Trail riders want the saddle high for climbing and out of the way for descending, without stopping. They need a dropper seatpost: a telescoping post that goes into the frame in place of a fixed one. With a thumb lever on the handlebar held down, the rider's weight lowers the saddle. Unloaded, it rises by itself. With the lever let go, it stays at whatever height it has reached. The lever is sold separately; its cable runs inside the frame to the foot of the post. Owners set saddle tilt and position at home with one hex key. The post lives in rain, mud and sun, and rides in hot cars.

| Need | Target or limit |
|---|---|
| Volume | 20,000 a year |
| Frame | 31.6 mm seat tube at 73° to the ground, 300 mm free depth |
| Least insertion | 110 mm, for tall riders |
| Drop | at least 150 mm, held at any height |
| Rail centres above frame, lowered | at most 70 mm |
| Saddle | 7 mm round rails at 44 mm centres; tilt at least 10° each way |
| Cable | 1.2 mm with 5 mm barrel end; 4 mm housing, end cap up to 5.7 mm |
| Load | 1200 N downward, 70 mm behind the clamp, 100,000 times (ISO 4210-9) |
| Weight needed to lower the saddle | at most 300 N |
| Cable pull to release, up to full load | at most 60 N |
| Play at the rails, raised | at most 1 mm of rock, 1° of twist |
| Temperature | -20 to 70 °C |
| Mass | at most 750 g |
| Factory cost | aim for 70 euros |

---

**What the load does to a tall, thin post**

The load is vertical but the post leans, so height adds to the 70 mm offset. I place the rails 507 mm above the foot and the upper guide's centre 220 mm below them. The moment there is 1200 × (70 + 220 cos 73°) = 161 Nm. Along the post the load is 1200 sin 73° = 1150 N. The saddle clamp must resist 1200 × 70 mm = 84 Nm of tilt.

The frame allows a 31.55 mm outer tube. Inside it I need a wall, guides, a sliding tube and whatever holds the rider up. A 25 mm upper tube with a 21.4 mm bore has a section modulus of 710 mm³, so bending puts 227 MPa into it. 6061-T6 yields near 275 MPa, which is too close, so this tube is 7075-T6. A thicker wall could only grow inwards, into the room for the lifting unit.

The outer tube can be 6061-T6. At 110 mm insertion it sees about 223 Nm at the frame's edge. Its section modulus is about 1550 mm³, which gives 144 MPa.

**Holding at any height**

A spring with a pin in notches would be cheap, but it holds only at the notches. Oil shut in by a valve holds anywhere, and compressed gas can do the lifting. The cable ends at the foot, so I fix a hollow piston rod there and let the cylinder travel with the saddle. A push rod inside the piston rod opens a valve in the piston, and the cable never moves with the post.

The gas must stay out of the oil or the saddle will feel springy. The simple arrangement puts gas and a floating piston in line, around the rod. Even at 150 mm of drop and the full 300 N of lowering force, that cartridge comes to about 305 mm. The frame depth and lowered height leave 295 mm. I put the gas around the working cylinder instead: a 14 × 12 mm inner tube inside a 21 × 18.5 mm cylinder, with a ring-shaped floating piston between them. This costs one more tube but makes the cartridge 262 mm long at 170 mm of drop, so I take the 170.

An 8 mm rod and a 2 MPa charge give 50 mm² × 2 = 100 N of lift. The rod displaces 8.5 cm³ on the way down and the gas space is 22.9 cm³, so the force rises to about 160 N. A 16 × 14 mm inner tube would lower the oil pressure but leave only 13.5 cm³ of gas. That means about 270 N plus friction, over the limit.

Locked, the rider stands on a 12 mm column of oil at about 11 MPa, or 12 MPa with the saddle down. The inner tube's bore then sees about 78 MPa of hoop stress, which suits drawn 6061. The load presses the valve's cone harder onto its acetal seat, so the lock tightens under weight, but releasing it then takes more force. The cable lever gains about 1.7 to 1 as the valve opens, and its arms have to fit inside a 28 mm actuator. With a 3 mm stem, which has to pass through a 3.2 mm seat, the pull at full load would be 61 to 63 N, over the limit. I make the stem 2.5 mm and the seat's bore 2.7 mm. The cone then closes on about 6.6 mm², and 12 MPa presses it down with 79 N. The gas takes about 5 N off that and the spring and seal add about 5 N, so the cable needs 79 / 1.7 = 46 N.

Each end of the stroke needs a cushion: a 3 mm rubber ring at the bottom and a 10 mm polyurethane sleeve at the top. The upper one is long because oil locked in a raised post expands when warmed, and the sleeve must give way.

**Guiding without rattle**

Two split acetal bushings take the bending, one fixed in the outer tube and one carried on the upper tube's foot. Raised, they span 77 mm between outer edges. With 0.08 mm of play in each, the rails rock 2 × 0.08 × 249 / 77 = 0.5 mm. Two brass keys at the sides, running in grooves, stop twist. Their pockets lie near the neutral axis of fore-and-aft bending, where thin metal matters least.

**A saddle held by two cones**

A head with fore and aft bolts holds tilt positively, but needs two bolts balanced against each other. I choose a crosswise barrel with a cone seat in each end and one M6 bolt that pinches both rails and wedges both cones. At 12 Nm the bolt pulls about 10 kN. On 18° cones of 14.3 mm mean radius that holds about 144 Nm dry (friction 0.3), but only about 81 Nm greased (0.12). The cones must therefore be fitted dry. A shallower angle would hold more but might not let go when the bolt is slackened; 18° frees itself up to a friction of 0.32, too near the assumed 0.3 to count on: release must be tried, and the angle opened if they stick.

**Making 20,000 a year**

The upper tube and head are one forging, so no joint carries the bending. It is turned, deep drilled, ground and hard anodised. The bore stays under 12 diameters deep for the drill. The outer tube is an extrusion with its key grooves already in it, broached to size, which serves the cost aim. So does using one forging for both outer jaws, machined differently for bolt and nut. The cradles are forged too.

The cylinder and inner tube are cut from precision drawn tube. The top plug, pistons, collar and seal head are turned. The actuator is turned and milled, and its small lever is sintered to outline. The bushings are turned from acetal tube and slit. The wiper is moulded in chloroprene for sun and grease. The bottom bumper is die-cut from sheet.

Screws, pin, O-rings, rod seal, guide bush and glide ring are bought. Three of the eight O-rings are the same 16 × 1.5 size and two are 9.5 × 1.5, again for cost.

**Putting it together**

The piston is built first with its valve. Seal head, top-out sleeve and piston go onto the rod from above, then the inner tube, cylinder and floating piston. Oil goes in under vacuum, the top plug closes both tubes, and gas enters through the plug past a ball that a set screw then presses shut. Bumper, rod foot, push rod and actuator follow at the lower end.

Separately, collar, wiper, bushings and keys go onto the upper tube, and the outer tube slides over them. The cartridge enters from below, the actuator screws into the outer tube, and one M5 bolt through the head holds the cartridge's top. The saddle clamp goes on last.

**Against the targets**

- Frame: met, 31.55 mm diameter and about 278 mm deep.
- Least insertion: 144 MPa at 110 mm; fatigue to be tested.
- Drop: met, 170 mm, held at any height under the rider. The oil gives a little over 1 mm at full load.
- Lowered rail height: met, about 60 mm.
- Saddle: rails fit; tilt range met, since the cones turn all the way round, and one 4 mm hex key sets it.
- Cable: met, with a 5.8 mm socket and a lever cradle for the 5 mm barrel.
- ISO 4210-9: likely missed at the barrel, the rest to be tested. I assume the hard-anodised tube endures 200 to 260 MPa at this life, and it sees about 227. The head's barrel may see more, an estimated 313 MPa beside the hole for the M5 bolt. That is above the assumed range, so the barrel needs a thicker wall, worked out to stay under 200 MPa at some cost in mass, and is the first place to watch in the same test. Tilt holding rests on assumed friction and also needs the test.
- Weight to lower: to be tested. I estimate up to 255 N just after a quick drop at 20 °C, and more on a hot day.
- Return: to be tested. Friction and weight may leave only 40 to 60 N near the top, and less in the cold, when the gas pressure falls.
- Cable pull: met at full load, at about 46 N, which leaves 14 N for cable friction. The cone loads the acetal at about 43 MPa, so creep may widen the seat and raise the pull; that needs a hot test and perhaps a harder seat. With 400 N on the saddle it is about 19 N. The small seat leaves the oil 4.0 mm² to pass, where the larger one would leave 4.9, so pull and lowering speed are to be measured. I still expect to miss it for one press after a raised post has warmed until its oil passes 15 MPa, somewhere above 40 K. The relief valve proposed below must therefore open by 15 MPa, where the pull is about 58 N.
- Play: met as drawn, 0.5 mm and about 0.5° (0.11 mm at the keys, 13.7 mm out, before anodising tightens their pockets). Tolerances and wear must keep each bushing's play under 0.15 mm.
- Temperature: missed. A raised post can warm by about 50 K between presses of the lever. Over the full 90 K, I estimate the inner tube would begin to yield. There is no relief valve. A rider can cause nearly 13 MPa after a quick drop on a hot day, so the piston needs one that opens between 13.5 and 15 MPa, tried by warming a raised post from -20 to 70 °C. The piston must grow a few millimetres to hold it, which the drop can spare. A hard landing may then sink the saddle a little.
- Rain, mud and sun: not shown. The wiper guards the top, but the foot is open at its vent and cable slots; a spray, mud and sunlight test is needed.
- Mass: met as drawn, 650 g plus about 20 g of oil; the thicker barrel and relief valve must fit in the 80 g left.
- Cost: not costed; it must be priced at 20,000 a year against the 70 euros. The extrusion, shared jaw forging, repeated seal sizes and bought parts serve it.

One more weakness: just below full height, lifting the bicycle by its saddle with more than about 125 N can draw the post up, because only gas pressure resists it. This stays open: a higher charge would resist it but makes lowering harder, so the buyer must be asked how much lift matters.

The model that follows has neither the thicker barrel nor the relief valve yet, and both hold up its release.

design.py (build123d, millimetres) builds the pieces and their assembly, and ends with product, the parts list, where each made piece names the folder of its shop programs. Its other words: bodies: what moves as one, the first standing still; joins: how the copies of a body hold; joints: a tree, each at 0 in the pose drawn; after: joints that move first; holds_by: the pair that keeps a setting, or hand, or load; flexible: thin and springy; stops: copies that meet at the end of a range; followers: pushed along until they touch; springs: their two ends; order: each copy with the way it comes from, and how far; show: about six seconds of the product at work; stands: false if it is held, hung or bolted down; mounted: what a wall, door or bench holds; part_of: the larger machine; carries: the load of its use; yearly: how many are made in a year; spec: the ratings, loads, sizes and flows of such a product. Part 1 of 2:

FILE: design.py
"""Dropper seatpost, 31.6 mm, 170 mm travel. The post lies along x, saddle toward +x."""
from math import acos, asin, atan2, cos, degrees, dist, hypot, radians, sin, sqrt, tan

from build123d import *

LENGTH, TRAVEL = 507, 170
POST_D = 31.55  # for a 31.6 mm seat tube
STANCHION_D = 25
RAIL_D, RAIL_Y = 7, 22  # 7 mm round saddle rails at 44 mm centres
TILT = 20  # setting of the saddle clamp

# Actuator
BODY_D, BODY_FLATS, BODY_SHOWS, FLATS_L, FLATS_R = 28, 24, 27, 25, 4
SLANT, SLANT_Z = 20, 8
WINDOW_X, WINDOW_L, WINDOW_W, WINDOW_Z, WINDOW_R = 6, 18.5, 9.5, 5, 2
SLOT_W, SLOT_Z, SLOT_R = 6.3, -5.2, 2.5
CABLE_Z, CABLE_SLIT = 8.8, 2
HOUSING_D, HOUSING_DEPTH = 5.8, 4  # for 4 mm gear housing with a 5.7 mm end cap
BODY_THREAD, BODY_RELIEF, RUN_OUT, BODY_L = 29, 27.6, 1.5, 35  # M29 x 1
VENT_D, VENT_Z = 2, 10.5  # lets the lower tube breathe
LOCK_X, LOCK_Z, LOCK_SEAT, LOCK_HEAD, LOCK_HOLE, LOCK_TAP, LOCK_L = 31, 6.5, 7, 6, 3.2, 4.3, 16
PIN_D, PIN_SEAT, PIN_RUN, PIN_X, PIN_Z = 2.5, 2.48, 2.56, 16.5, 2.5
LEVER_W, SWING = 6, 40
SLACK = 12  # idle swing before the lever lifts the valve: 0.8 mm of play, so that the valve always seats
EYE, EYE_R, BACK, BACK_R, HUB_R, MOUTH = (3.8, 5.6), 4.2, (-2.3, 4.3), 2, 3, 30  # (x, z) from the pin
NOSE, NOSE_R, TAIL_X, TAIL_R = (-0.6, -3.65), 3.7, -3.7, 2  # 3.2 mm of cable lifts the valve 1.7
PUSH_ROD_D, PUSH_ROD_EDGE = 3, 0.2  # thicker than the valve's stem, against buckling
BARREL_D, CABLE_SLOT, SLOT_FLOOR = 5, 1.5, 4.2  # for a 1.2 mm cable with a 5 mm barrel nipple

# Lower tube and collar
TUBE_L, FLARE_X, FLARE_D, SEAM = 268, 253, 35.5, 259
TUBE_BORE, COLLAR_THREAD, BUSH_SEAT_D, BUSH_SEAT_L = 26.5, 33, 28, 19  # M33 x 1
BUSH_PLAY = 0.08
KEY_L, KEY_W, KEY_H, KEY_FLOOR, KEY_X = 35, 4, 2.7, 11.5, 37.5
KEYWAY_W, KEYWAY_R, KEY_POCKET = KEY_W + BUSH_PLAY, 14.3, (KEY_L + 0.3, KEY_W + 0.03)  # anodising closes the pocket to a push fit
COLLAR_D, COLLAR_L, WAIST_D, COLLAR_TOP_D = 37.5, 18.5, 35.6, 34
FLANGE_D, FLANGE_T, COLLAR_SEAT = 31, 1.5, 10.3
WIPER_D, WIPER_L, WIPER_X, WIPER_FOOT, WIPER_NECK = 31, 8, 13, 4, 29.4
RING_D, RING_WIRE, RING_X, RING_ARC = 28, 0.8, 6.3, 345
BAND_X, BAND_L, BAND_D, SPLIT = 3, 14, 24, 1.5  # lower bushing
BUMPER_D, BUMPER_BORE, BUMPER_T = 18, 7.7, 3
TOP_OUT_D, TOP_OUT_L = 10.2, 10  # has room to give when the shut-in oil warms at full extension

# Upper tube and head
HEAD, HEAD_D, HEAD_W = 284, 35, 33
NECK_X, NECK_D, NECK_ANGLE = HEAD - 19, 27.5, 30
RECESS_W, RECESS_DEPTH, RECESS_END = 20, 1, HEAD + 12
END_STOCK, DRAFT = 1.1, 5  # of the forgings
CONE_D, HEAD_BORE, CONE_ANGLE = 30.5, 25, 18
STANCHION_BORE, BULKHEAD, BULKHEAD_T, TOP_HOLE, ACCESS_D = 21.4, 254, 10, 9.4, 15.5
CAP_W, CAP_L, CAP_T = 20, 18, 2

# Saddle clamp, drawn as it stands on the saddle's rails: x up from the barrel's axis, y outward, z along the rail
RAIL_X, BOLT_X, BOLT_HOLE, BOLT_L = 7, -4, 6.6, 65
DISC_D, DISC_Y, DISC_T, CRADLE_FACE, CRADLE_BACK = 34, 17, 2.8, 21.5, 10
RAIL_WAY = RAIL_Y - RAIL_D / 2 - 0.1  # above its ledge the cradle passes between the rails
CRADLE_PLAN = ((RAIL_X + 1, 11.5), (1, 13), (-13.5, 8.5), (-13.5, 4), (-8.5, 4))  # notched for the jaw's heel
JAW_PLAN = ((13.8, 12.5), (1, 15.5), (-5, 11), (-15.5, 6.5))
JAW_BACK, JAW_FACE, JAW_EDGE = 22.5, 31.5, 28.5
SCOOP_PLAN, SCOOP_SLOPE = ((20, 7), (-3, 3)), 20  # falls from the bolt to the hook, between the jaw's two ears
HOOK_Y, HOOK_W = 20.5, 21
HEEL_X, HEEL_L, HEEL_W, NOTCH_R = -11.3, 5.4, 8.2, 3
BOLT_SEAT, WASHER_SEAT_D = 28.5, 12.5
NUT_SEAT, NUT_POCKET = 28, (12, 10.2, 3)  # keys an M6 nut

# Twin-tube cartridge. The rider stands on the oil that the valve shuts in above the piston: 11 MPa at 1200 N. Under the piston, ports lead to
# the room between the tubes, where a floating piston parts the oil from nitrogen at 2 MPa. It returns with 100 N extended and 160 N dropped
CYLINDER_D, BORE, CYLINDER_THREAD, RIM = 21, 18.5, 19.5, 2  # M19.5 x 0.5
INNER_D, INNER_BORE, INNER_MOUTH, INNER_MOUTH_L, INNER_PORT_X, INNER_PORT_D = 14, 12, 12.6, 12.5, 10, 2  # the ports stay open above the squeezed top-out bumper
LEAD_L, LEAD_ANGLE, LEAD_BLEND, LEAD_EDGE = 1.5, 15, 2, 0.1  # rounded lead-in on each end of the inner tube, for the floating piston's O-ring, to ISO 3601-2
FLOAT_L, FLOAT_PLAY, FLOAT_OUTER_X, FLOAT_INNER_X, OIL_RESERVE = 15.5, 0.2, 3, 12.5, 17
GLAND, GLAND_W = 1.25, 2  # groove for a 1.5 mm O-ring
SEAL_HEAD_L, STATIC_X = 18.5, 9.7
PLUG_BOSS_D, PLUG_BOSS_L, PLUG_STEP, PLUG_NECK, PLUG_RING_X, PLUG_L = TOP_HOLE - 0.4, BULKHEAD_T - 0.5, 12, 15, 18.5, 22
CHARGE_D, CHARGE_SEAT, CHARGE_PORT_X, BALL_D, CHARGE_SCREW_L = 2, 6.5, 13.4, 3, 5  # gas passage, shut by a ball under a set screw
SPANNER_R, SPANNER_D, SPANNER_DEPTH = 6.8, 2, 2  # pin spanner holes
GUIDE_D, GUIDE_L = 10, 8
SEAL_D, SEAL_X, RETAINER_D, RETAINER_T, RETAINER_SPIGOT = 14, 11.7, 16, 1.8, 2
ROD_D, ROD_BORE, ROD_THREAD, ROD_NOSE, RELIEF_W = 8, 3.2, 7, 10.8, 1.2  # M7 x 0.75
FOOT_D, FOOT_L, FOOT_GROOVE, FOOT_GROOVE_W = 13, 9, 9.8, 3.1
FOOT_FLATS = 11  # for an 11 mm spanner, on the upper flange, so that the lock screws keep a whole flange to catch
PISTON_L, PISTON_HUB, HUB_L, PISTON_RING_X = 32.5, 11.2, 21.5, 23.8
GLIDE_X, GLIDE_BORE, GLIDE_ROOT, GLIDE_L = 29, 10, 9.95, 4  # the groove leaves the ring play in the anodised bore
ROD_SHOULDER, JOINT_X, JOINT_D, JOINT_W = 4, 2, 9.6, 1.4
STEM_D, STEM_X, STEM_GLAND, STEM_RING_X = 2.5, 10, 5, 15.8
CHAMBER_X, CHAMBER_D, PORT_D, PORT_X = 18, 3.8, 1.6, 20.2
SEAT_X, SEAT_L, SEAT_D, SEAT_BORE, SEAT_CHAMFER = 22, 2, 7, 2.7, 0.2
POPPET_D, NECK_OF_VALVE, PLUNGER_L = 4.2, 1.5, 16
VALVE_CAP_THREAD, VALVE_CAP_NOSE, VALVE_CAP_L, VALVE_CAP_D, VALVE_CAP_BORE, CAP_PORT_X = 8, 2.2, 13, 10, 5.2, 10.3  # M8 x 0.75
SPRING_D, SPRING_WIRE, SPRING_L, SPRING_FREE = 4.2, 0.5, 10, 13

# Places along the post, from the actuator's end
COLLAR_AT = BODY_SHOWS + SEAM + 0.2
HEAD_AT = LENGTH - RAIL_X
UPPER_AT = HEAD_AT - HEAD
SEAL_HEAD_AT = BODY_L + BUMPER_T + TRAVEL
INNER_AT = SEAL_HEAD_AT + SEAL_HEAD_L
FLOAT_AT = INNER_AT + OIL_RESERVE
PISTON_AT = INNER_AT + RETAINER_SPIGOT + TOP_OUT_L
VALVE_CAP_AT = PISTON_AT + SEAT_X + SEAT_L
FOOT_AT = BODY_L - FOOT_L
NOSE_AT, NOSE_BACK, NOSE_LIFTED = (PIN_X + Vector(NOSE).rotate(Axis.Z, angle).X + NOSE_R for angle in (SLACK, 0, SWING))
FREE_PLAY, LIFT, PULL = NOSE_AT - NOSE_BACK, NOSE_LIFTED - NOSE_AT, SWING - SLACK
PUSH_ROD_L = PISTON_AT + STEM_X - NOSE_AT
ROD_AT = FOOT_AT + 0.3
ROD_L = PISTON_AT + ROD_SHOULDER + ROD_NOSE - ROD_AT
CYLINDER_L = UPPER_AT + BULKHEAD - SEAL_HEAD_AT - 2 * RIM
INNER_L = UPPER_AT + BULKHEAD - PLUG_NECK - INNER_AT - 0.2  # end play, so that both closures seat on the cylinder
GAS_L, FLOAT_STROKE = UPPER_AT + BULKHEAD - PLUG_STEP - FLOAT_AT - FLOAT_L, TRAVEL * ROD_D**2 / (BORE**2 - INNER_D**2)
CONE_L = (CONE_D - HEAD_BORE) / 2 / tan(radians(CONE_ANGLE))


def groove(x, width, d, root):
    """Profile points of a square groove centred on x."""
    return [(x - width / 2, d), (x - width / 2, root), (x + width / 2, root), (x + width / 2, d)]


def section_of(profile):
    """The face between the x axis and a profile of (x, diameter[, corner radius])."""
    with BuildSketch() as face:
        Polygon((profile[-1][0], 0), *[(p[0], p[1] / 2) for p in reversed(profile) if p[1]], (profile[0][0], 0), align=None)
        for x, d, radius in (p for p in profile if len(p) == 3):
            fillet(face.vertices().sort_by_distance((x, d / 2, 0))[0], radius)
    return face.sketch


def turned(outside, inside=None):
    with BuildPart() as piece:
        revolve(section_of(outside), Axis.X)
        if inside:
            revolve(section_of(inside), Axis.X, mode=Mode.SUBTRACT)
    return piece.part


def across(y):
    """The sketch plane (x, -z) at y; its normal is +y."""
    return Plane((0, y, 0), (1, 0, 0), (0, 1, 0))


def ring(outer, inner, length):
    return turned([(0, outer), (length, outer)], [(0, inner), (length, inner)])


# ---- Tubes and guides
THREAD_END = BODY_L - BODY_SHOWS
LOWER_OUT = [(0, POST_D - 1.2), (2, POST_D), (FLARE_X, POST_D, 12), (SEAM - 1.5, FLARE_D, 2), (SEAM, FLARE_D), (SEAM, 31.6),
             (SEAM + 2, 31.6), (SEAM + 2, COLLAR_THREAD), (TUBE_L - 0.7, COLLAR_THREAD), (TUBE_L, COLLAR_THREAD - 1.4)]
LOWER_FOOT_IN = [(0, BODY_THREAD), (THREAD_END - RUN_OUT, BODY_THREAD), (THREAD_END - RUN_OUT, BODY_THREAD + 0.1), (THREAD_END, BODY_THREAD + 0.1), (THREAD_END, TUBE_BORE)]
LOWER_TOP_IN = [(TUBE_L - BUSH_SEAT_L - 2, TUBE_BORE), (TUBE_L - BUSH_SEAT_L, BUSH_SEAT_D), (TUBE_L - 0.5, BUSH_SEAT_D), (TUBE_L, BUSH_SEAT_D + 1)]


def make_lower_tube():
    with BuildPart() as tube:
        add(turned(LOWER_OUT, LOWER_FOOT_IN + LOWER_TOP_IN))
        with BuildSketch(Plane.YZ):  # keyways
            Rectangle(2 * KEYWAY_R, KEYWAY_W)
        extrude(amount=TUBE_L, mode=Mode.SUBTRACT)
    return tube.part


COLLAR_OUT = [(0, COLLAR_D - 1.4), (0.7, COLLAR_D, 1), (2.5, COLLAR_D, 2), (5, WAIST_D, 4), (9.5, WAIST_D, 4), (12, COLLAR_D, 2),
              (15.5, COLLAR_D, 3), (COLLAR_L, COLLAR_TOP_D)]
COLLAR_IN = [(0, COLLAR_THREAD), (COLLAR_SEAT - 2, COLLAR_THREAD), (COLLAR_SEAT - 2, COLLAR_THREAD + 0.2), (COLLAR_SEAT, COLLAR_THREAD + 0.2),
             (COLLAR_SEAT, 26), (WIPER_X, 26), (WIPER_X, WIPER_D), (WIPER_X + WIPER_FOOT, WIPER_D), (WIPER_X + WIPER_FOOT, WIPER_NECK), (COLLAR_L, WIPER_NECK)]


def make_collar():
    return turned(COLLAR_OUT, COLLAR_IN)


LIP_D = STANCHION_D - 0.4
WIPER_OUT = [(0, WIPER_D + 0.3), (WIPER_FOOT, WIPER_D + 0.3), (WIPER_FOOT, WIPER_NECK - 0.2), (RING_X - 0.7, WIPER_NECK - 0.2), (RING_X - 0.4, RING_D - RING_WIRE + 0.2),
             (RING_X + 0.4, RING_D - RING_WIRE + 0.2), (RING_X + 0.7, RING_D + 0.2), (WIPER_L, LIP_D + 1.6)]
WIPER_IN = [(0, LIP_D + 2), (WIPER_FOOT, LIP_D + 1.6), (RING_X, LIP_D), (WIPER_L, LIP_D)]


def make_wiper():
    return turned(WIPER_OUT, WIPER_IN)


def make_wiper_ring():
    with BuildPart() as wire:
        with BuildSketch():
            with Locations((0, RING_D / 2)):
                Circle(RING_WIRE / 2)
        revolve(axis=Axis.X, revolution_arc=RING_ARC)
    return wire.part


SLEEVE_L, BAND_FIT = BUSH_SEAT_L - 0.5, BAND_L - 0.3
SLEEVE_BORE, BAND_OUT = STANCHION_D + BUSH_PLAY, TUBE_BORE - BUSH_PLAY
UPPER_BUSHING_OUT = [(0, BUSH_SEAT_D - 0.6), (0.8, BUSH_SEAT_D), (SLEEVE_L, BUSH_SEAT_D, 0.4), (SLEEVE_L, FLANGE_D), (SLEEVE_L + FLANGE_T, FLANGE_D)]
UPPER_BUSHING_IN = [(0, SLEEVE_BORE), (SLEEVE_L + FLANGE_T, SLEEVE_BORE)]
LOWER_BUSHING_OUT, LOWER_BUSHING_IN = [(0, BAND_OUT - 0.4), (0.6, BAND_OUT), (BAND_FIT, BAND_OUT)], [(0, BAND_D), (BAND_FIT, BAND_D)]


def split_bushing(outside, inside):
    with BuildPart() as bushing:
        add(turned(outside, inside))
        Box(outside[-1][0], SPLIT, FLANGE_D, align=(Align.MIN, Align.CENTER, Align.MAX), mode=Mode.SUBTRACT)
    return bushing.part


def make_upper_bushing():
    return split_bushing(UPPER_BUSHING_OUT, UPPER_BUSHING_IN)


def make_lower_bushing():
    return split_bushing(LOWER_BUSHING_OUT, LOWER_BUSHING_IN)


def make_key():
    with BuildPart() as key:
        with BuildSketch():
            SlotOverall(KEY_L, KEY_W)
        extrude(amount=KEY_H)
    return key.part


STANCHION_OUT = [(0, STANCHION_D - 1), (1, STANCHION_D), *groove(BAND_X + BAND_L / 2, BAND_L, STANCHION_D, BAND_D), (NECK_X - 2.5, STANCHION_D, 5), (NECK_X, NECK_D)]


def forged_head():
    """Neck and barrel, with stock on the barrel's ends."""
    width, core, reach, neck = HEAD_W + 6, HEAD_D / 2 - RECESS_DEPTH, HEAD - NECK_X, NECK_D / 2 + 0.2
    slope = asin(core / hypot(reach, neck)) - atan2(neck, reach)
    x, z = HEAD - core * sin(slope), core * cos(slope)
    with BuildPart() as web:  # the recessed flanks run straight down into the neck's cone
        with BuildSketch(Plane.XZ):
            with BuildLine():
                Polyline((x, z), (NECK_X - 1, neck), (NECK_X - 1, -neck), (x, -z))
                ThreePointArc((x, -z), (HEAD + core, 0), (x, z))
            make_face()
        extrude(amount=width / 2 - 0.5, both=True)
        add(turned([(NECK_X, NECK_D), (NECK_X + 40, NECK_D + 80 * tan(radians(NECK_ANGLE)))]), mode=Mode.INTERSECT)
    with BuildPart() as head:
        with Locations((HEAD, 0, 0)):
            Cylinder(HEAD_D / 2, width, rotation=(90, 0, 0))
        with BuildSketch(Plane.XY.offset(10), Plane.XY.rotated((180, 0, 0)).offset(10)):
            with Locations((RECESS_END, 0)):
                RectangleRounded(40, RECESS_W - 6, 1.5, align=(Align.MAX, Align.CENTER))
        extrude(amount=10, taper=-25, mode=Mode.SUBTRACT)
        add(web.part)
    return head.part


def make_upper_tube():
    with BuildPart() as tube:
        add(forged_head())
        with Locations((HEAD, 0, 0)):
            Box(50, HEAD_W, 50, mode=Mode.INTERSECT)
        add(turned(STANCHION_OUT))
        seats = [(-HEAD_W / 2, CONE_D), (CONE_L - HEAD_W / 2, HEAD_BORE), (HEAD_W / 2 - CONE_L, HEAD_BORE), (HEAD_W / 2, CONE_D)]
        add(Pos(HEAD) * Rot(0, 0, 90) * turned(seats), mode=Mode.SUBTRACT)
        floor = BULKHEAD + BULKHEAD_T
        add(turned([(0, STANCHION_BORE), (BULKHEAD, STANCHION_BORE), (BULKHEAD, TOP_HOLE), (floor, TOP_HOLE), (floor, ACCESS_D), (HEAD + HEAD_D / 2, ACCESS_D)]), mode=Mode.SUBTRACT)
        with BuildSketch(across(KEY_FLOOR), Plane.XZ.offset(KEY_FLOOR)):  # key pockets
            with Locations((KEY_X, 0)):
                SlotOverall(*KEY_POCKET)
        extrude(amount=2, mode=Mode.SUBTRACT)
    return tube.part


BARB = sqrt(HEAD_BORE**2 - ACCESS_D**2) / 2  # catches inside the barrel
CAP_OUT = [(BARB - 1.8, ACCESS_D - 0.6), (BARB - 0.5, ACCESS_D + 0.6), (BARB - 0.3, ACCESS_D + 0.6), (BARB, ACCESS_D - 0.2), (HEAD_D / 2 + 0.2, ACCESS_D - 0.05)]
CAP_IN = [(BARB - 1.8, ACCESS_D - 2.8), (HEAD_D / 2 + 0.2, ACCESS_D - 3.2)]


def make_head_cap():
    radius = HEAD_D / 2
    with BuildPart() as cap:
        with BuildSketch(Plane.YZ.offset(radius - 4)):
            RectangleRounded(CAP_W + 0.4, CAP_L + 0.4, 2.5)
        extrude(amount=8, taper=2)
        Cylinder(radius + CAP_T, 2 * CAP_W, rotation=(90, 0, 0), mode=Mode.INTERSECT)
        Cylinder(radius, 2 * CAP_W, rotation=(90, 0, 0), mode=Mode.SUBTRACT)
        add(turned(CAP_OUT, CAP_IN))
    return cap.part


# ---- Saddle clamp
def plan(points, radius):
    """A clamp piece's outline from the corners of one half."""
    with BuildSketch() as outline:
        Polygon(*points, *[(x, -z) for x, z in reversed(points)], align=None)
        fillet(outline.vertices(), radius)
    return outline.sketch


def rail():
    return Pos(RAIL_X, RAIL_Y) * Cylinder(RAIL_D / 2, 60, mode=Mode.PRIVATE)


def cone_at(y):
    return CONE_D - 2 * (HEAD_W / 2 - y) * tan(radians(CONE_ANGLE))


CRADLE_OUT = [(CRADLE_BACK, cone_at(CRADLE_BACK) - 1), (CRADLE_BACK + 0.6, cone_at(CRADLE_BACK + 0.6)), (DISC_Y, cone_at(DISC_Y)), (DISC_Y, DISC_D)]


def forged_cradle(back):
    """The cradle before its bolt hole, with back as the profile of its cone."""
    top = DISC_Y + DISC_T
    with BuildPart() as cradle:
        add(Rot(0, 0, 90) * turned([*back, (top, DISC_D - 0.5, 1), (top, 10)], [(CRADLE_BACK - 2, 20.4), (DISC_Y - 2, 18, 1.5), (DISC_Y - 2, 0)]))
        with BuildSketch(across(top)):
            add(plan(CRADLE_PLAN, 1.8))
        extrude(amount=CRADLE_FACE - top, taper=DRAFT)
        fillet(cradle.faces().sort_by(Axis.Y)[-1].edges(), 0.8)
        add(rail(), mode=Mode.SUBTRACT)
        with Locations((RAIL_X - 0.5, RAIL_WAY)):  # the rail comes down onto its ledge
            Box(DISC_D, RAIL_D, DISC_D, align=(Align.MIN, Align.MIN, Align.CENTER), mode=Mode.SUBTRACT)
    return cradle.part


def make_rail_cradle():
    with BuildPart() as cradle:
        add(forged_cradle(CRADLE_OUT))
        with Locations(across(CRADLE_FACE) * Pos(BOLT_X)):
            Hole(BOLT_HOLE / 2)
    return cradle.part

def forged_jaw():
    top, bottom = JAW_PLAN[0][0], JAW_PLAN[-1][0]
    with BuildPart() as jaw:
        with BuildSketch(across(JAW_BACK)):
            add(plan(JAW_PLAN, 3))
        extrude(amount=JAW_FACE - JAW_BACK, taper=DRAFT)
        with BuildSketch() as side:  # falls away toward hook and heel
            Polygon((bottom, JAW_BACK), (top, JAW_BACK), (top, JAW_EDGE), (top - 4, JAW_FACE), (bottom + 4, JAW_FACE), (bottom, JAW_EDGE), align=None)
            fillet(side.vertices().group_by(Axis.Y)[-1], 3)
        extrude(amount=20, both=True, mode=Mode.INTERSECT)
        crown = jaw.edges().filter_by_position(Axis.Y, JAW_EDGE, JAW_FACE + 1)
        fillet(crown - crown.filter_by(Axis.Z).filter_by_position(Axis.X, bottom + 2, top - 2), 1)
        with BuildSketch(across(JAW_FACE).rotated((0, 0, -SCOOP_SLOPE))):
            add(plan(SCOOP_PLAN, 1))
        extrude(amount=8, taper=-25, mode=Mode.SUBTRACT)
        with BuildSketch(across(JAW_BACK) * Pos(HEEL_X - HEEL_L / 2 - NOTCH_R - 0.3)):  # notch between the heel's lobes
            Circle(NOTCH_R)
        extrude(amount=JAW_FACE - JAW_BACK, taper=-DRAFT, mode=Mode.SUBTRACT)
        add(rail(), mode=Mode.SUBTRACT)
        with BuildSketch(across(JAW_BACK).reverse()):  # heel
            with Locations((HEEL_X, 0)):
                RectangleRounded(HEEL_L, HEEL_W, 2)
        extrude(amount=JAW_BACK - DISC_Y - DISC_T, taper=DRAFT)
        with BuildSketch(across(JAW_BACK).reverse()):  # hook over the rail
            with Locations((RAIL_X + RAIL_D / 2, 0)):
                RectangleRounded(top - RAIL_X - RAIL_D / 2, HOOK_W, 1.5, align=(Align.MIN, Align.CENTER))
        extrude(amount=JAW_BACK - HOOK_Y, taper=DRAFT)
    return jaw.part

def make_bolt_jaw():
    with BuildPart() as jaw:
        add(forged_jaw())
        with Locations(across(JAW_FACE) * Pos(BOLT_X)):
            CounterBoreHole(BOLT_HOLE / 2, WASHER_SEAT_D / 2, JAW_FACE - BOLT_SEAT)
    return jaw.part


def make_nut_jaw():
    with BuildPart() as jaw:
        add(forged_jaw())
        with Locations(across(JAW_FACE) * Pos(BOLT_X)):
            Hole(BOLT_HOLE / 2)
        with BuildSketch(across(NUT_SEAT) * Pos(BOLT_X)):
            RectangleRounded(*NUT_POCKET)
        extrude(amount=5, mode=Mode.SUBTRACT)
    return jaw.part


# ---- Actuator
BODY_OUT = [(0, BODY_D - 2), (1, BODY_D), (BODY_SHOWS, BODY_D), (BODY_SHOWS, BODY_RELIEF), (BODY_SHOWS + RUN_OUT, BODY_RELIEF), (BODY_SHOWS + RUN_OUT, BODY_THREAD),
            (BODY_L - 0.7, BODY_THREAD), (BODY_L, BODY_THREAD - 1.4)]
BODY_IN = [(WINDOW_X + WINDOW_L - 2, 3.4), (FOOT_AT, 3.4), (FOOT_AT, FOOT_D + 0.1), (BODY_L, FOOT_D + 0.1)]


def make_actuator_body():
    with BuildPart() as body:
        add(turned(BODY_OUT, BODY_IN))
        with BuildSketch(Plane.XY):  # spanner flats
            with Locations((0, BODY_FLATS / 2 + 6), (0, -BODY_FLATS / 2 - 6)):
                RectangleRounded(2 * FLATS_L, 12, FLATS_R)
        extrude(amount=BODY_D / 2, both=True, mode=Mode.SUBTRACT)
        split(bisect_by=Plane((0, 0, SLANT_Z), z_dir=(cos(radians(SLANT)), 0, sin(radians(SLANT)))))
        for width, floor, radius in (WINDOW_W, WINDOW_Z, WINDOW_R), (SLOT_W, SLOT_Z, SLOT_R):
            with BuildSketch(Plane.XY.offset(floor)):
                with Locations((WINDOW_X + WINDOW_L / 2, 0)):
                    RectangleRounded(WINDOW_L, width, radius)
            extrude(amount=BODY_D, mode=Mode.SUBTRACT)
        with Locations(Plane((0, 0, CABLE_Z), z_dir=(-1, 0, 0))):
            Hole(HOUSING_D / 2, HOUSING_DEPTH)
        with Locations(Plane((BODY_L, 0, VENT_Z), z_dir=(1, 0, 0))):
            Hole(VENT_D / 2, BODY_L - WINDOW_X - WINDOW_L + 1)
        with BuildSketch(Plane.YZ):  # cable slit
            SlotCenterPoint((0, BODY_D / 2), (0, CABLE_Z), CABLE_SLIT)
        extrude(amount=WINDOW_X + 0.5, mode=Mode.SUBTRACT)
        with Locations(Plane.XZ.offset(BODY_THREAD / 2)):
            with Locations((PIN_X, PIN_Z)):
                Hole(PIN_SEAT / 2)
            with Locations((LOCK_X, LOCK_Z), (LOCK_X, -LOCK_Z)):
                CounterBoreHole(1.5, LOCK_HEAD / 2, BODY_THREAD / 2 - LOCK_SEAT)  # tapped in the far wall
                Hole(LOCK_HOLE / 2, BODY_THREAD / 2 + LOCK_TAP)
    return body.part


def belt(*circles):
    """The outline drawn taut round circles ((x, y), radius), given counterclockwise."""
    ways = [atan2(b[1] - a[1], b[0] - a[0]) - acos((r - s) / dist(a, b)) for (a, r), (b, s) in zip(circles, circles[1:] + circles[:1])]
    with BuildSketch() as outline:
        with BuildLine():
            arcs = [CenterArc(c, r, degrees(ways[k - 1]), degrees(ways[k] - ways[k - 1]) % 360) for k, (c, r) in enumerate(circles)]
            for k, arc in enumerate(arcs):
                Line(arcs[k - 1] @ 1, arc @ 0)
        make_face()
    return outline.sketch


def lever_outline():
    tail = tuple(Vector(TAIL_X, SLOT_Z + TAIL_R - PIN_Z).rotate(Axis.Z, -SWING))[:2]  # meets the slot's floor at full pull
    horn = EYE_R - BARREL_D / 2 - 0.05
    middle = EYE_R - horn / 2
    reach = middle * (1 - sin(radians(MOUTH))) / cos(radians(MOUTH))
    with BuildSketch() as outline:
        add([belt(((0, 0), HUB_R), (tail, TAIL_R), (NOSE, NOSE_R)), belt(((0, 0), HUB_R - 0.2), (EYE, EYE_R), (BACK, BACK_R), (tail, TAIL_R - 0.2))])
        with Locations(Location(EYE, MOUTH)):  # cradle; its inner horn meets the window's end when the cable is slack
            Rectangle(6, 12, align=(Align.MIN, Align.CENTER), mode=Mode.SUBTRACT)
            Circle(EYE_R - horn, mode=Mode.SUBTRACT)
            for side in middle, -middle:
                with Locations((reach / 2, side)):
                    SlotCenterToCenter(reach, horn)
    return outline.sketch


def make_cable_lever():
    with BuildPart() as lever:
        with BuildSketch(Plane.XZ):
            add(lever_outline())
            Circle(PIN_RUN / 2, mode=Mode.SUBTRACT)
        extrude(amount=LEVER_W / 2, both=True)
        with Locations((0, 0, SLOT_FLOOR)):  # cable slot
            Box(20, CABLE_SLOT, 10, align=(Align.CENTER, Align.CENTER, Align.MIN), mode=Mode.SUBTRACT)
    return lever.part


# ---- Cartridge
SPIGOT, PISTON_D = BORE - 0.15, INNER_BORE - 0.1
STATIC_D, PISTON_RING_D = BORE - 2 * GLAND, INNER_BORE - 2 * GLAND


def closure(length):
    """Outside of the seal head and the top plug: rim, thread, O-ring groove and lead-in."""
    return [(0, CYLINDER_D - 0.6), (0.3, CYLINDER_D), (RIM, CYLINDER_D), (RIM, CYLINDER_THREAD - 0.8), (RIM + 1.5, CYLINDER_THREAD - 0.8), (RIM + 1.5, CYLINDER_THREAD),
            (6.4, CYLINDER_THREAD), (7.2, SPIGOT), *groove(STATIC_X, GLAND_W, SPIGOT, STATIC_D), (length - 0.8, SPIGOT), (length, SPIGOT - 0.6)]


MOUTH_L, MOUTH_THREAD_L = 5.5, 5.3  # threaded past the closures' lead, so that they seat on their rims, and short of the O-rings' lead-in
MOUTH_IN = [(0, CYLINDER_THREAD), (MOUTH_THREAD_L, CYLINDER_THREAD), (MOUTH_THREAD_L, CYLINDER_THREAD - 0.54), (MOUTH_L, CYLINDER_THREAD - 0.54), (MOUTH_L + 1, BORE)]
SEAL_HEAD_OUT = closure(SEAL_HEAD_L)
SEAL_HEAD_IN = [(0, ROD_D + 0.5), (SEAL_X - GUIDE_L, ROD_D + 0.5), (SEAL_X - GUIDE_L, GUIDE_D), (SEAL_X, GUIDE_D), (SEAL_X, SEAL_D), (SEAL_HEAD_L - RETAINER_T, SEAL_D),
                (SEAL_HEAD_L - RETAINER_T, RETAINER_D), (SEAL_HEAD_L, RETAINER_D)]
PLUG_TAP, BALL_X = CHARGE_SEAT - 1.3, CHARGE_SEAT - sqrt(BALL_D**2 - CHARGE_D**2) / 2  # M5 for the top bolt and the charge screw
PLUG_BOSS_OUT = [(-PLUG_BOSS_L, PLUG_BOSS_D - 1), (0.5 - PLUG_BOSS_L, PLUG_BOSS_D), (0, PLUG_BOSS_D)]
PLUG_OUT = [*closure(PLUG_STEP), (PLUG_STEP, INNER_D), (PLUG_NECK, INNER_D), (PLUG_NECK, PISTON_D), *groove(PLUG_RING_X, GLAND_W, PISTON_D, PISTON_RING_D),
            (PLUG_L - 0.8, PISTON_D), (PLUG_L, PISTON_D - 0.6)]
PLUG_IN = [(-PLUG_BOSS_L, 5), (PLUG_TAP, 5), (PLUG_TAP, 4.2), (CHARGE_SEAT, 4.2), (CHARGE_SEAT, CHARGE_D), (PLUG_NECK, CHARGE_D), (PLUG_NECK + 0.36, 0)]


def make_cylinder():
    return turned([(0, CYLINDER_D), (CYLINDER_L, CYLINDER_D)], MOUTH_IN + [(CYLINDER_L - x, d) for x, d in reversed(MOUTH_IN)])


def with_spanner_holes(blank):
    with BuildPart() as piece:
        add(blank)
        with Locations(*[Plane((0, 0, z), z_dir=(-1, 0, 0)) for z in (SPANNER_R, -SPANNER_R)]):
            Hole(SPANNER_D / 2, SPANNER_DEPTH)
    return piece.part


def with_port(blank, x, d=PORT_D):
    with BuildPart() as piece:
        add(blank)
        with Locations((x, 0, BORE / 2)):
            Hole(d / 2)
    return piece.part


def make_seal_head():
    return with_spanner_holes(turned(SEAL_HEAD_OUT, SEAL_HEAD_IN))


def make_top_plug():
    return with_spanner_holes(with_port(turned(PLUG_BOSS_OUT + PLUG_OUT, PLUG_IN), CHARGE_PORT_X))


LEAD_D = INNER_D - 2 * LEAD_L * tan(radians(LEAD_ANGLE))
INNER_FOOT_OUT = [(0, LEAD_D, LEAD_EDGE), (LEAD_L, INNER_D, LEAD_BLEND)]
INNER_TOP_OUT = [(INNER_L - LEAD_L, INNER_D, LEAD_BLEND), (INNER_L, LEAD_D, LEAD_EDGE)]  # the floating piston goes on over this end, away from the ports
INNER_FOOT_IN = [(0, INNER_MOUTH), (INNER_MOUTH_L, INNER_MOUTH), (INNER_MOUTH_L + 1.2, INNER_BORE)]  # the piston's O-ring passes the ports untouched
INNER_TOP_IN = [(INNER_L - 1.2, INNER_BORE), (INNER_L, INNER_MOUTH)]


def make_inner_tube():
    return with_port(turned(INNER_FOOT_OUT + INNER_TOP_OUT, INNER_FOOT_IN + INNER_TOP_IN), INNER_PORT_X, INNER_PORT_D)


FLOAT_D, FLOAT_BORE = BORE - FLOAT_PLAY, INNER_D + FLOAT_PLAY
FLOAT_OUT = [(0, FLOAT_D - 0.6), (0.8, FLOAT_D), *groove(FLOAT_OUTER_X, GLAND_W, FLOAT_D, STATIC_D), (FLOAT_L, FLOAT_D)]
FLOAT_IN = [(0, FLOAT_BORE), *groove(FLOAT_INNER_X, GLAND_W, FLOAT_BORE, INNER_D + 2 * GLAND), (FLOAT_L, FLOAT_BORE)]


def make_floating_piston():
    return turned(FLOAT_OUT, FLOAT_IN)


RETAINER_L = RETAINER_T + RETAINER_SPIGOT  # the spigot centres the inner tube and takes the top-out bumper
RETAINER_OUT = [(0, RETAINER_D - 0.3), (0.3, RETAINER_D + 0.06), (RETAINER_T, RETAINER_D + 0.06), (RETAINER_T, INNER_MOUTH - 0.1), (RETAINER_L, INNER_MOUTH - 0.1)]
RETAINER_IN = [(0, ROD_D + 0.5), (RETAINER_L, ROD_D + 0.5)]


def make_seal_retainer():
    return turned(RETAINER_OUT, RETAINER_IN)


ROD_FIT, ROD_SEAT, ROD_TOP = ROD_D - 0.05, BODY_L - ROD_AT, ROD_L - ROD_NOSE
ROD_FOOT_OUT = [(0, ROD_THREAD - 1), (0.5, ROD_THREAD), *groove(ROD_SEAT - RELIEF_W / 2, RELIEF_W, ROD_THREAD, ROD_THREAD - 1)[:3], (ROD_SEAT, ROD_FIT)]
ROD_TOP_OUT = [(ROD_TOP - 0.8, ROD_FIT), (ROD_TOP, ROD_FIT - 0.4), *groove(ROD_TOP + RELIEF_W / 2, RELIEF_W, ROD_THREAD, ROD_THREAD - 1)[1:],
               (ROD_L - 2.6, ROD_THREAD), (ROD_L - 1.8, STEM_GLAND - 0.1), (ROD_L, STEM_GLAND - 0.1)]
ROD_IN = [(0, ROD_BORE), (ROD_L - 2.5, ROD_BORE), (ROD_L - 2.35, STEM_D + 0.2), (ROD_L, STEM_D + 0.2)]  # closes in on the valve's stem, to back its O-ring


def make_piston_rod():
    return turned(ROD_FOOT_OUT + ROD_TOP_OUT, ROD_IN)


FOOT_GROOVE_X = LOCK_X - FOOT_AT
FOOT_OUT = [(0, FOOT_D - 1), (0.5, FOOT_D), *groove(FOOT_GROOVE_X, FOOT_GROOVE_W, FOOT_D, FOOT_GROOVE), (FOOT_L, FOOT_D)]


def make_rod_foot():
    with BuildPart() as foot:
        add(turned(FOOT_OUT, [(0, ROD_THREAD), (FOOT_L, ROD_THREAD)]))
        with BuildSketch(Plane.YZ.offset(FOOT_GROOVE_X)):  # spanner flats
            Rectangle(FOOT_D + 1, FOOT_D)
            Rectangle(FOOT_FLATS, FOOT_D, mode=Mode.SUBTRACT)
        extrude(amount=FOOT_L - FOOT_GROOVE_X, mode=Mode.SUBTRACT)
    return foot.part


PISTON_OUT = [(0, PISTON_HUB - 0.4), (0.2, PISTON_HUB), (HUB_L, PISTON_HUB), (HUB_L, PISTON_D), *groove(PISTON_RING_X, GLAND_W, PISTON_D, PISTON_RING_D),
              *groove(GLIDE_X, GLIDE_L + 0.2, PISTON_D, GLIDE_ROOT), (PISTON_L - 0.3, PISTON_D), (PISTON_L, PISTON_D - 0.6)]
PILOT_D, GUIDE_HOLE, ROD_CORE, VALVE_CAP_CORE = ROD_D + 0.1, STEM_D + 0.1, ROD_THREAD - 0.75, VALVE_CAP_THREAD - 0.75
SEAT_TOP = SEAT_X + SEAT_L
ROD_TAP, GLAND_X, GLAND_END, VALVE_CAP_TAP = 13.3, 14.5, STEM_RING_X + 1, SEAT_TOP + 1.2
PISTON_IN = [(0, PILOT_D), *groove(JOINT_X, JOINT_W, PILOT_D, JOINT_D), (ROD_SHOULDER, PILOT_D), (ROD_SHOULDER, ROD_THREAD), (ROD_TAP, ROD_THREAD), (ROD_TAP, ROD_CORE),
             (GLAND_X, ROD_CORE), (GLAND_X, STEM_GLAND), (GLAND_END, STEM_GLAND), (GLAND_END, GUIDE_HOLE), (CHAMBER_X, GUIDE_HOLE), (CHAMBER_X, CHAMBER_D),
             (SEAT_X, CHAMBER_D), (SEAT_X, SEAT_D), (SEAT_TOP, SEAT_D), (SEAT_TOP, VALVE_CAP_CORE), (VALVE_CAP_TAP, VALVE_CAP_CORE),
             (VALVE_CAP_TAP, VALVE_CAP_THREAD), (PISTON_L, VALVE_CAP_THREAD)]


def make_piston():
    return with_port(turned(PISTON_OUT, PISTON_IN), PORT_X)


SEAT_OUT = [(0, SEAT_D - 0.2), (0.5, SEAT_D + 0.08), (SEAT_L, SEAT_D + 0.08)]
SEAT_IN = [(0, SEAT_BORE), (SEAT_L - SEAT_CHAMFER, SEAT_BORE), (SEAT_L, SEAT_BORE + 2 * SEAT_CHAMFER)]


def make_valve_seat():
    return turned(SEAT_OUT, SEAT_IN)


SPRING_AT = PISTON_AT + STEM_X + PLUNGER_L
SPRING_SEAT, CROWN_X = SPRING_AT + SPRING_L - VALVE_CAP_AT, PISTON_L - SEAT_TOP
VALVE_CAP_OUT = [(0, SEAT_D - 0.1), (VALVE_CAP_NOSE, SEAT_D - 0.1), (VALVE_CAP_NOSE + 0.5, VALVE_CAP_THREAD), *groove(CROWN_X - RELIEF_W / 2, RELIEF_W, VALVE_CAP_THREAD, VALVE_CAP_THREAD - 1)[:3],
                 (CROWN_X, VALVE_CAP_D), (VALVE_CAP_L, VALVE_CAP_D)]
VALVE_CAP_IN = [(0, VALVE_CAP_BORE), (SPRING_SEAT, VALVE_CAP_BORE)]


def make_valve_cap():
    return with_port(turned(VALVE_CAP_OUT, VALVE_CAP_IN), CAP_PORT_X)


STEM_L, POPPET_TIP = CHAMBER_X - STEM_X, SEAT_TOP - SEAT_CHAMFER - SEAT_BORE / 2 - STEM_X  # a 90 degree poppet, which the rider's load presses into its seat
PLUNGER_OUT = [(0, STEM_D - 0.6), (0.6, STEM_D), (STEM_L, STEM_D), (STEM_L, NECK_OF_VALVE), *[(POPPET_TIP + d / 2, d) for d in (NECK_OF_VALVE, POPPET_D)],
               (PLUNGER_L, POPPET_D), *[(PLUNGER_L + x, SPRING_D - 2 * SPRING_WIRE - 0.2) for x in (0, 1.5)]]


def make_valve_plunger():
    return turned(PLUNGER_OUT)


def make_valve_spring():
    """The coil's envelope, at its fitted length."""
    return washer(SPRING_D - 2 * SPRING_WIRE, SPRING_D, SPRING_L)


def make_push_rod():
    return turned([(0, PUSH_ROD_D - 2 * PUSH_ROD_EDGE), (PUSH_ROD_EDGE, PUSH_ROD_D), (PUSH_ROD_L - PUSH_ROD_EDGE, PUSH_ROD_D), (PUSH_ROD_L, PUSH_ROD_D - 2 * PUSH_ROD_EDGE)])


def make_bumper():
    return ring(BUMPER_D, BUMPER_BORE, BUMPER_T)


def make_top_out_bumper():
    return ring(TOP_OUT_D, BUMPER_BORE, TOP_OUT_L)


# ---- Standard parts
def button_screw(d, length, head, height, key):
    with BuildPart() as screw:
        with BuildSketch(Plane.XZ):
            with BuildLine():
                Polyline((0.6 * key, height), (0, height), (0, -length), (d / 2, -length), (d / 2, 0), (head / 2, 0), (head / 2, 0.15 * height))
                RadiusArc((head / 2, 0.15 * height), (0.6 * key, height), -0.55 * head)
            make_face()
        revolve(axis=Axis.Z)
        with BuildSketch(Plane.XY.offset(height)):
            RegularPolygon(key / 2, 6, major_radius=False)
        extrude(amount=-0.6 * height, mode=Mode.SUBTRACT)
    return screw.part


def set_screw(d, length, key):
    with BuildPart() as screw:
        Cylinder(d / 2, length, align=(Align.CENTER, Align.CENTER, Align.MAX))
        chamfer(screw.edges().sort_by(Axis.Z)[0], 0.12 * d)
        with BuildSketch():
            RegularPolygon(key / 2, 6, major_radius=False)
        extrude(amount=-0.4 * length, mode=Mode.SUBTRACT)
    return screw.part


def washer(bore, outer, thickness):
    with BuildPart() as disc:
        with BuildSketch():
            Circle(outer / 2)
            Circle(bore / 2, mode=Mode.SUBTRACT)
        extrude(amount=thickness)
    return disc.part


def make_nut():
    with BuildPart() as nut:
        with BuildSketch():
            RegularPolygon(5, 6, major_radius=False)
            Circle(3, mode=Mode.SUBTRACT)
        extrude(amount=5.2)
    return nut.part


def o_ring(bore, cord):
    return Torus((bore + cord) / 2, cord / 2)


def make_glide_ring():
    return split_bushing([(0, INNER_BORE), (GLIDE_L, INNER_BORE)], [(0, GLIDE_BORE), (GLIDE_L, GLIDE_BORE)])


def make_rod_seal():
    with BuildPart() as seal:
        with BuildSketch(Plane.XZ):
            Polygon((4.2, 0), (6.8, 0), (6.85, 1.6), (7, 3.3), (6.65, 4), (6.1, 4), (5.5, 2.2), (4.9, 4), (4.35, 4), (4, 3.3), (4.15, 1.6), align=None)
        revolve(axis=Axis.Z)
    return seal.part


AXIS_Z = COLLAR_D / 2


def at(x, y=0, z=0):
    return Pos(x, y, AXIS_Z + z)


def upright(x):
    """The place of a piece whose own axis is z."""
    return at(x) * Rot(0, 90, 0)

def thread(male, d, pitch, start, end):
    return {"male": male, "d": d, "pitch": pitch, "from": [start, 0, 0], "to": [end, 0, 0]}


def made(folder, material, finish, *threads, **more):
    return {"folder": folder, "material": material, "finish": finish, **({"threads": list(threads)} if threads else {}), **more}


def step(copies, way=None, travel=0):
    return {"put": copies.split(", "), **({"from": way, "travel": travel} if way else {})}


if __name__ == "__main__":
    far = at(HEAD_AT) * Rot(0, -TILT, 0)
    near = far * Rot(180, 0, 0)
    outward = Rot(-90, 0, 0)
    cradle, key, static_ring, piston_ring = make_rail_cradle(), make_key(), o_ring(STATIC_D, 1.5), o_ring(PISTON_RING_D, 1.5)
    lock_screw = button_screw(3, LOCK_L, 5.7, 1.65, 2)
    plug = at(UPPER_AT + BULKHEAD) * Rot(0, 0, 180)
    assembly = Compound(children=[
        at(BODY_SHOWS) * make_lower_tube(),  # Lower tube-1
        at(UPPER_AT) * make_upper_tube(),  # Upper tube-1
        at(COLLAR_AT) * make_collar(),  # Collar-1
        at(COLLAR_AT + WIPER_X) * make_wiper(),  # Wiper-1
        at(COLLAR_AT + WIPER_X + RING_X) * make_wiper_ring(),  # Wiper ring-1
        at(BODY_SHOWS + TUBE_L - SLEEVE_L) * make_upper_bushing(),  # Upper bushing-1
        at(UPPER_AT + BAND_X + (BAND_L - BAND_FIT) / 2) * make_lower_bushing(),  # Lower bushing-1
        *[at(UPPER_AT + KEY_X) * Rot(angle, 0, 0) * Pos(0, 0, KEY_FLOOR) * key for angle in (90, -90)],  # Key

        at(HEAD_AT) * make_head_cap(),  # Head cap-1
        *[side * cradle for side in (near, far)],  # Rail cradle
        near * make_bolt_jaw(),  # Bolt jaw-1
        far * make_nut_jaw(),  # Nut jaw-1
        near * Pos(BOLT_X, BOLT_SEAT) * outward * washer(6.4, 12, 1.6),  # Clamp washer-1
        near * Pos(BOLT_X, BOLT_SEAT + 1.6) * outward * button_screw(6, BOLT_L, 10.5, 3.3, 4),  # Clamp bolt-1
        far * Pos(BOLT_X, NUT_SEAT) * outward * make_nut(),  # Clamp nut-1
        at(0) * make_actuator_body(),  # Actuator body-1
        at(PIN_X, 0, PIN_Z) * Rot(0, -SLACK, 0) * make_cable_lever(),  # Cable lever-1
        at(PIN_X, -BODY_FLATS / 2, PIN_Z) * outward * Cylinder(PIN_D / 2, BODY_FLATS, align=(Align.CENTER, Align.CENTER, Align.MIN)),  # Pivot pin-1
        *[at(LOCK_X, -LOCK_SEAT, z) * Rot(90, 0, 0) * lock_screw for z in (LOCK_Z, -LOCK_Z)],  # Lock screw
        at(FOOT_AT) * make_rod_foot(),  # Rod foot-1
        at(BODY_L) * make_bumper(),  # Bumper-1
        at(ROD_AT) * make_piston_rod(),  # Piston rod-1
        at(NOSE_AT) * make_push_rod(),  # Push rod-1
        at(PISTON_AT) * make_piston(),  # Piston-1
        at(PISTON_AT + STEM_X) * make_valve_plunger(),  # Valve plunger-1
        at(VALVE_CAP_AT) * make_valve_cap(),  # Valve cap-1
        upright(SPRING_AT) * make_valve_spring(),  # Valve spring-1
        upright(PISTON_AT + JOINT_X) * o_ring(ROD_D, 1),  # Rod O-ring-1
        upright(PISTON_AT + STEM_RING_X) * o_ring(STEM_D, 1.5),  # Stem O-ring-1
        at(PISTON_AT + SEAT_X) * make_valve_seat(),  # Valve seat-1
        upright(PISTON_AT + PISTON_RING_X) * piston_ring,  # Piston O-ring-1
        at(PISTON_AT + GLIDE_X - GLIDE_L / 2) * make_glide_ring(),  # Glide ring-1
        at(PISTON_AT - TOP_OUT_L) * make_top_out_bumper(),  # Top-out bumper-1
        at(INNER_AT) * make_inner_tube(),  # Inner tube-1
        at(FLOAT_AT) * make_floating_piston(),  # Floating piston-1
        upright(FLOAT_AT + FLOAT_OUTER_X) * static_ring,  # Outer float O-ring-1
        upright(FLOAT_AT + FLOAT_INNER_X) * o_ring(INNER_D, 1.5),  # Inner float O-ring-1
        at(SEAL_HEAD_AT + RIM) * make_cylinder(),  # Cylinder-1
        at(SEAL_HEAD_AT) * make_seal_head(),  # Seal head-1
        upright(SEAL_HEAD_AT + SEAL_X - GUIDE_L) * washer(ROD_D, GUIDE_D, GUIDE_L),  # Guide bush-1
        upright(SEAL_HEAD_AT + SEAL_X) * make_rod_seal(),  # Rod seal-1
        at(INNER_AT - RETAINER_T) * make_seal_retainer(),  # Seal retainer-1
        plug * make_top_plug(),  # Top plug-1
        *[end * Pos(STATIC_X) * Rot(0, 90, 0) * static_ring for end in (at(SEAL_HEAD_AT), plug)],  # Cylinder O-ring
        upright(UPPER_AT + BULKHEAD - PLUG_RING_X) * piston_ring,  # Plug O-ring-1
        upright(UPPER_AT + BULKHEAD - BALL_X) * Sphere(BALL_D / 2),  # Charge ball-1
        upright(UPPER_AT + BULKHEAD - BALL_X + BALL_D / 2 + CHARGE_SCREW_L) * set_screw(5, CHARGE_SCREW_L, 2.5),  # Charge screw-1
        upright(UPPER_AT + BULKHEAD + BULKHEAD_T) * washer(5.3, 15, 1),  # Top washer-1
        upright(UPPER_AT + BULKHEAD + BULKHEAD_T + 1) * button_screw(5, 8, 9.5, 2.75, 3),  # Top bolt-1
    ])

AL, HARD_AL = "aluminium 6061-T6", "aluminium 7075-T6"
MATT, GLOSS, BARE, STEEL = "#2c343d anodised aluminium", "#17171c anodised aluminium", "aluminium", "stainless steel"
FLAKE = "black zinc flake steel"  # ISO 10683, with a black top coat
UP, DOWN, LEFT, RIGHT = [1, 0, 0], [-1, 0, 0], [0, -1, 0], [0, 1, 0]
CLOSURE = thread(True, CYLINDER_THREAD, 0.5, RIM + 1.5, 6.5)

product = {
    "name": "Dropper seatpost 31.6 mm, 170 mm travel",
    "yearly": 20000,
    "pieces": {
        "Lower tube": made("lower_tube", AL, MATT, thread(False, BODY_THREAD, 1, 0, THREAD_END - RUN_OUT), thread(True, COLLAR_THREAD, 1, SEAM + 2, TUBE_L)),
        "Upper tube": made("upper_tube", HARD_AL, GLOSS),
        "Collar": made("collar", AL, GLOSS, thread(False, COLLAR_THREAD, 1, 0, COLLAR_SEAT - 2)),
        "Wiper": made("wiper", "rubber CR", "black rubber"),  # chloroprene bears sun, ozone and the post's grease
        "Wiper ring": made("wiper_ring", "stainless spring steel 301", STEEL, flexible=True),
        "Upper bushing": made("upper_bushing", "acetal (POM)", "white plastic", flexible=True),
        "Lower bushing": made("lower_bushing", "acetal (POM)", "white plastic", flexible=True),
        "Key": made("key", "brass C360", "brass"),
        "Head cap": made("head_cap", "TPE", "#3cc3ee plastic"),
        "Rail cradle": made("rail_cradle", HARD_AL, GLOSS),
        "Bolt jaw": made("bolt_jaw", HARD_AL, GLOSS),
        "Nut jaw": made("nut_jaw", HARD_AL, GLOSS),
        "Actuator body": made("actuator_body", AL, MATT, thread(True, BODY_THREAD, 1, BODY_SHOWS + RUN_OUT, BODY_L)),
        "Cable lever": made("cable_lever", "sintered stainless steel", "blackened steel"),
        "Rod foot": made("rod_foot", HARD_AL, BARE, thread(False, ROD_THREAD, 0.75, 0, FOOT_L)),
        "Bumper": made("bumper", "rubber NBR", "black rubber"),
        "Top-out bumper": made("top_out_bumper", "TPU", "black rubber"),  # polyurethane, 90 Shore A
        "Piston rod": made("piston_rod", "alloy steel 42CrMo4", "chrome", thread(True, ROD_THREAD, 0.75, 0, ROD_SEAT - RELIEF_W),
                           thread(True, ROD_THREAD, 0.75, ROD_TOP + RELIEF_W, ROD_L - 2.2)),
        "Push rod": made("push_rod", "stainless steel 304", STEEL),
        "Piston": made("piston", HARD_AL, BARE, thread(False, ROD_THREAD, 0.75, ROD_SHOULDER, ROD_TAP), thread(False, VALVE_CAP_THREAD, 0.75, VALVE_CAP_TAP, PISTON_L)),
        "Valve plunger": made("valve_plunger", "stainless steel 303", STEEL),
        "Valve cap": made("valve_cap", AL, BARE, thread(True, VALVE_CAP_THREAD, 0.75, VALVE_CAP_NOSE, CROWN_X - RELIEF_W)),
        "Valve seat": made("valve_seat", "acetal (POM)", "white plastic"),
        "Valve spring": made("valve_spring", "stainless steel 304", STEEL),
        "Cylinder": made("cylinder", AL, BARE, thread(False, CYLINDER_THREAD, 0.5, 0, MOUTH_THREAD_L), thread(False, CYLINDER_THREAD, 0.5, CYLINDER_L - MOUTH_THREAD_L, CYLINDER_L)),
        "Inner tube": made("inner_tube", AL, "#55584f anodised aluminium"),
        "Floating piston": made("floating_piston", "brass C360", "brass"),
        "Seal head": made("seal_head", AL, BARE, CLOSURE),
        "Seal retainer": made("seal_retainer", AL, BARE),
        "Top plug": made("top_plug", AL, BARE, CLOSURE),
        "Clamp bolt": {"bought": f"ISO7380 M6x{BOLT_L}", "finish": FLAKE},  # class 10.9, tightened to 12 Nm
        "Clamp washer": {"bought": "ISO7089 M6", "finish": FLAKE},
        "Clamp nut": {"bought": "ISO4032 M6", "finish": FLAKE},
        "Top bolt": {"bought": "ISO7380 M5x8", "finish": STEEL},
        "Top washer": {"bought": "large or penny washer ISO7093 M5, 15 x 1, zinc steel", "material": "mild steel", "finish": "zinc steel", "grams": 1.2},
        "Lock screw": {"bought": f"ISO7380 M3x{LOCK_L}", "finish": STEEL},
        "Pivot pin": {"bought": f"ISO2338 {PIN_D}x{BODY_FLATS}", "finish": STEEL},
        "Charge screw": {"bought": f"ISO4026 M5x{CHARGE_SCREW_L}", "finish": STEEL},
        "Charge ball": {"bought": f"BALL {BALL_D}", "finish": STEEL},
        "Rod O-ring": {"bought": "ORING 8x1", "material": "rubber NBR"},
        "Stem O-ring": {"bought": "ORING 2.5x1.5", "material": "rubber NBR"},
        "Piston O-ring": {"bought": "ORING 9.5x1.5", "material": "rubber NBR"},  # 90 Shore, as is the plug's
        "Plug O-ring": {"bought": "ORING 9.5x1.5", "material": "rubber NBR"},
        "Cylinder O-ring": {"bought": "ORING 16x1.5", "material": "rubber NBR"},
        "Outer float O-ring": {"bought": "ORING 16x1.5", "material": "rubber NBR"},
        "Inner float O-ring": {"bought": "ORING 14x1.5", "material": "rubber NBR"},
        "Glide ring": {"bought": "piston guide ring 12 x 10 x 4, filled PTFE, split", "material": "PTFE", "finish": "brown plastic", "grams": 0.4, "flexible": True},
        "Rod seal": {"bought": "hydraulic rod seal 8 x 14 x 4, polyurethane u-cup, 400 bar", "material": "polyurethane 93 shore a", "finish": "blue", "grams": 0.4},
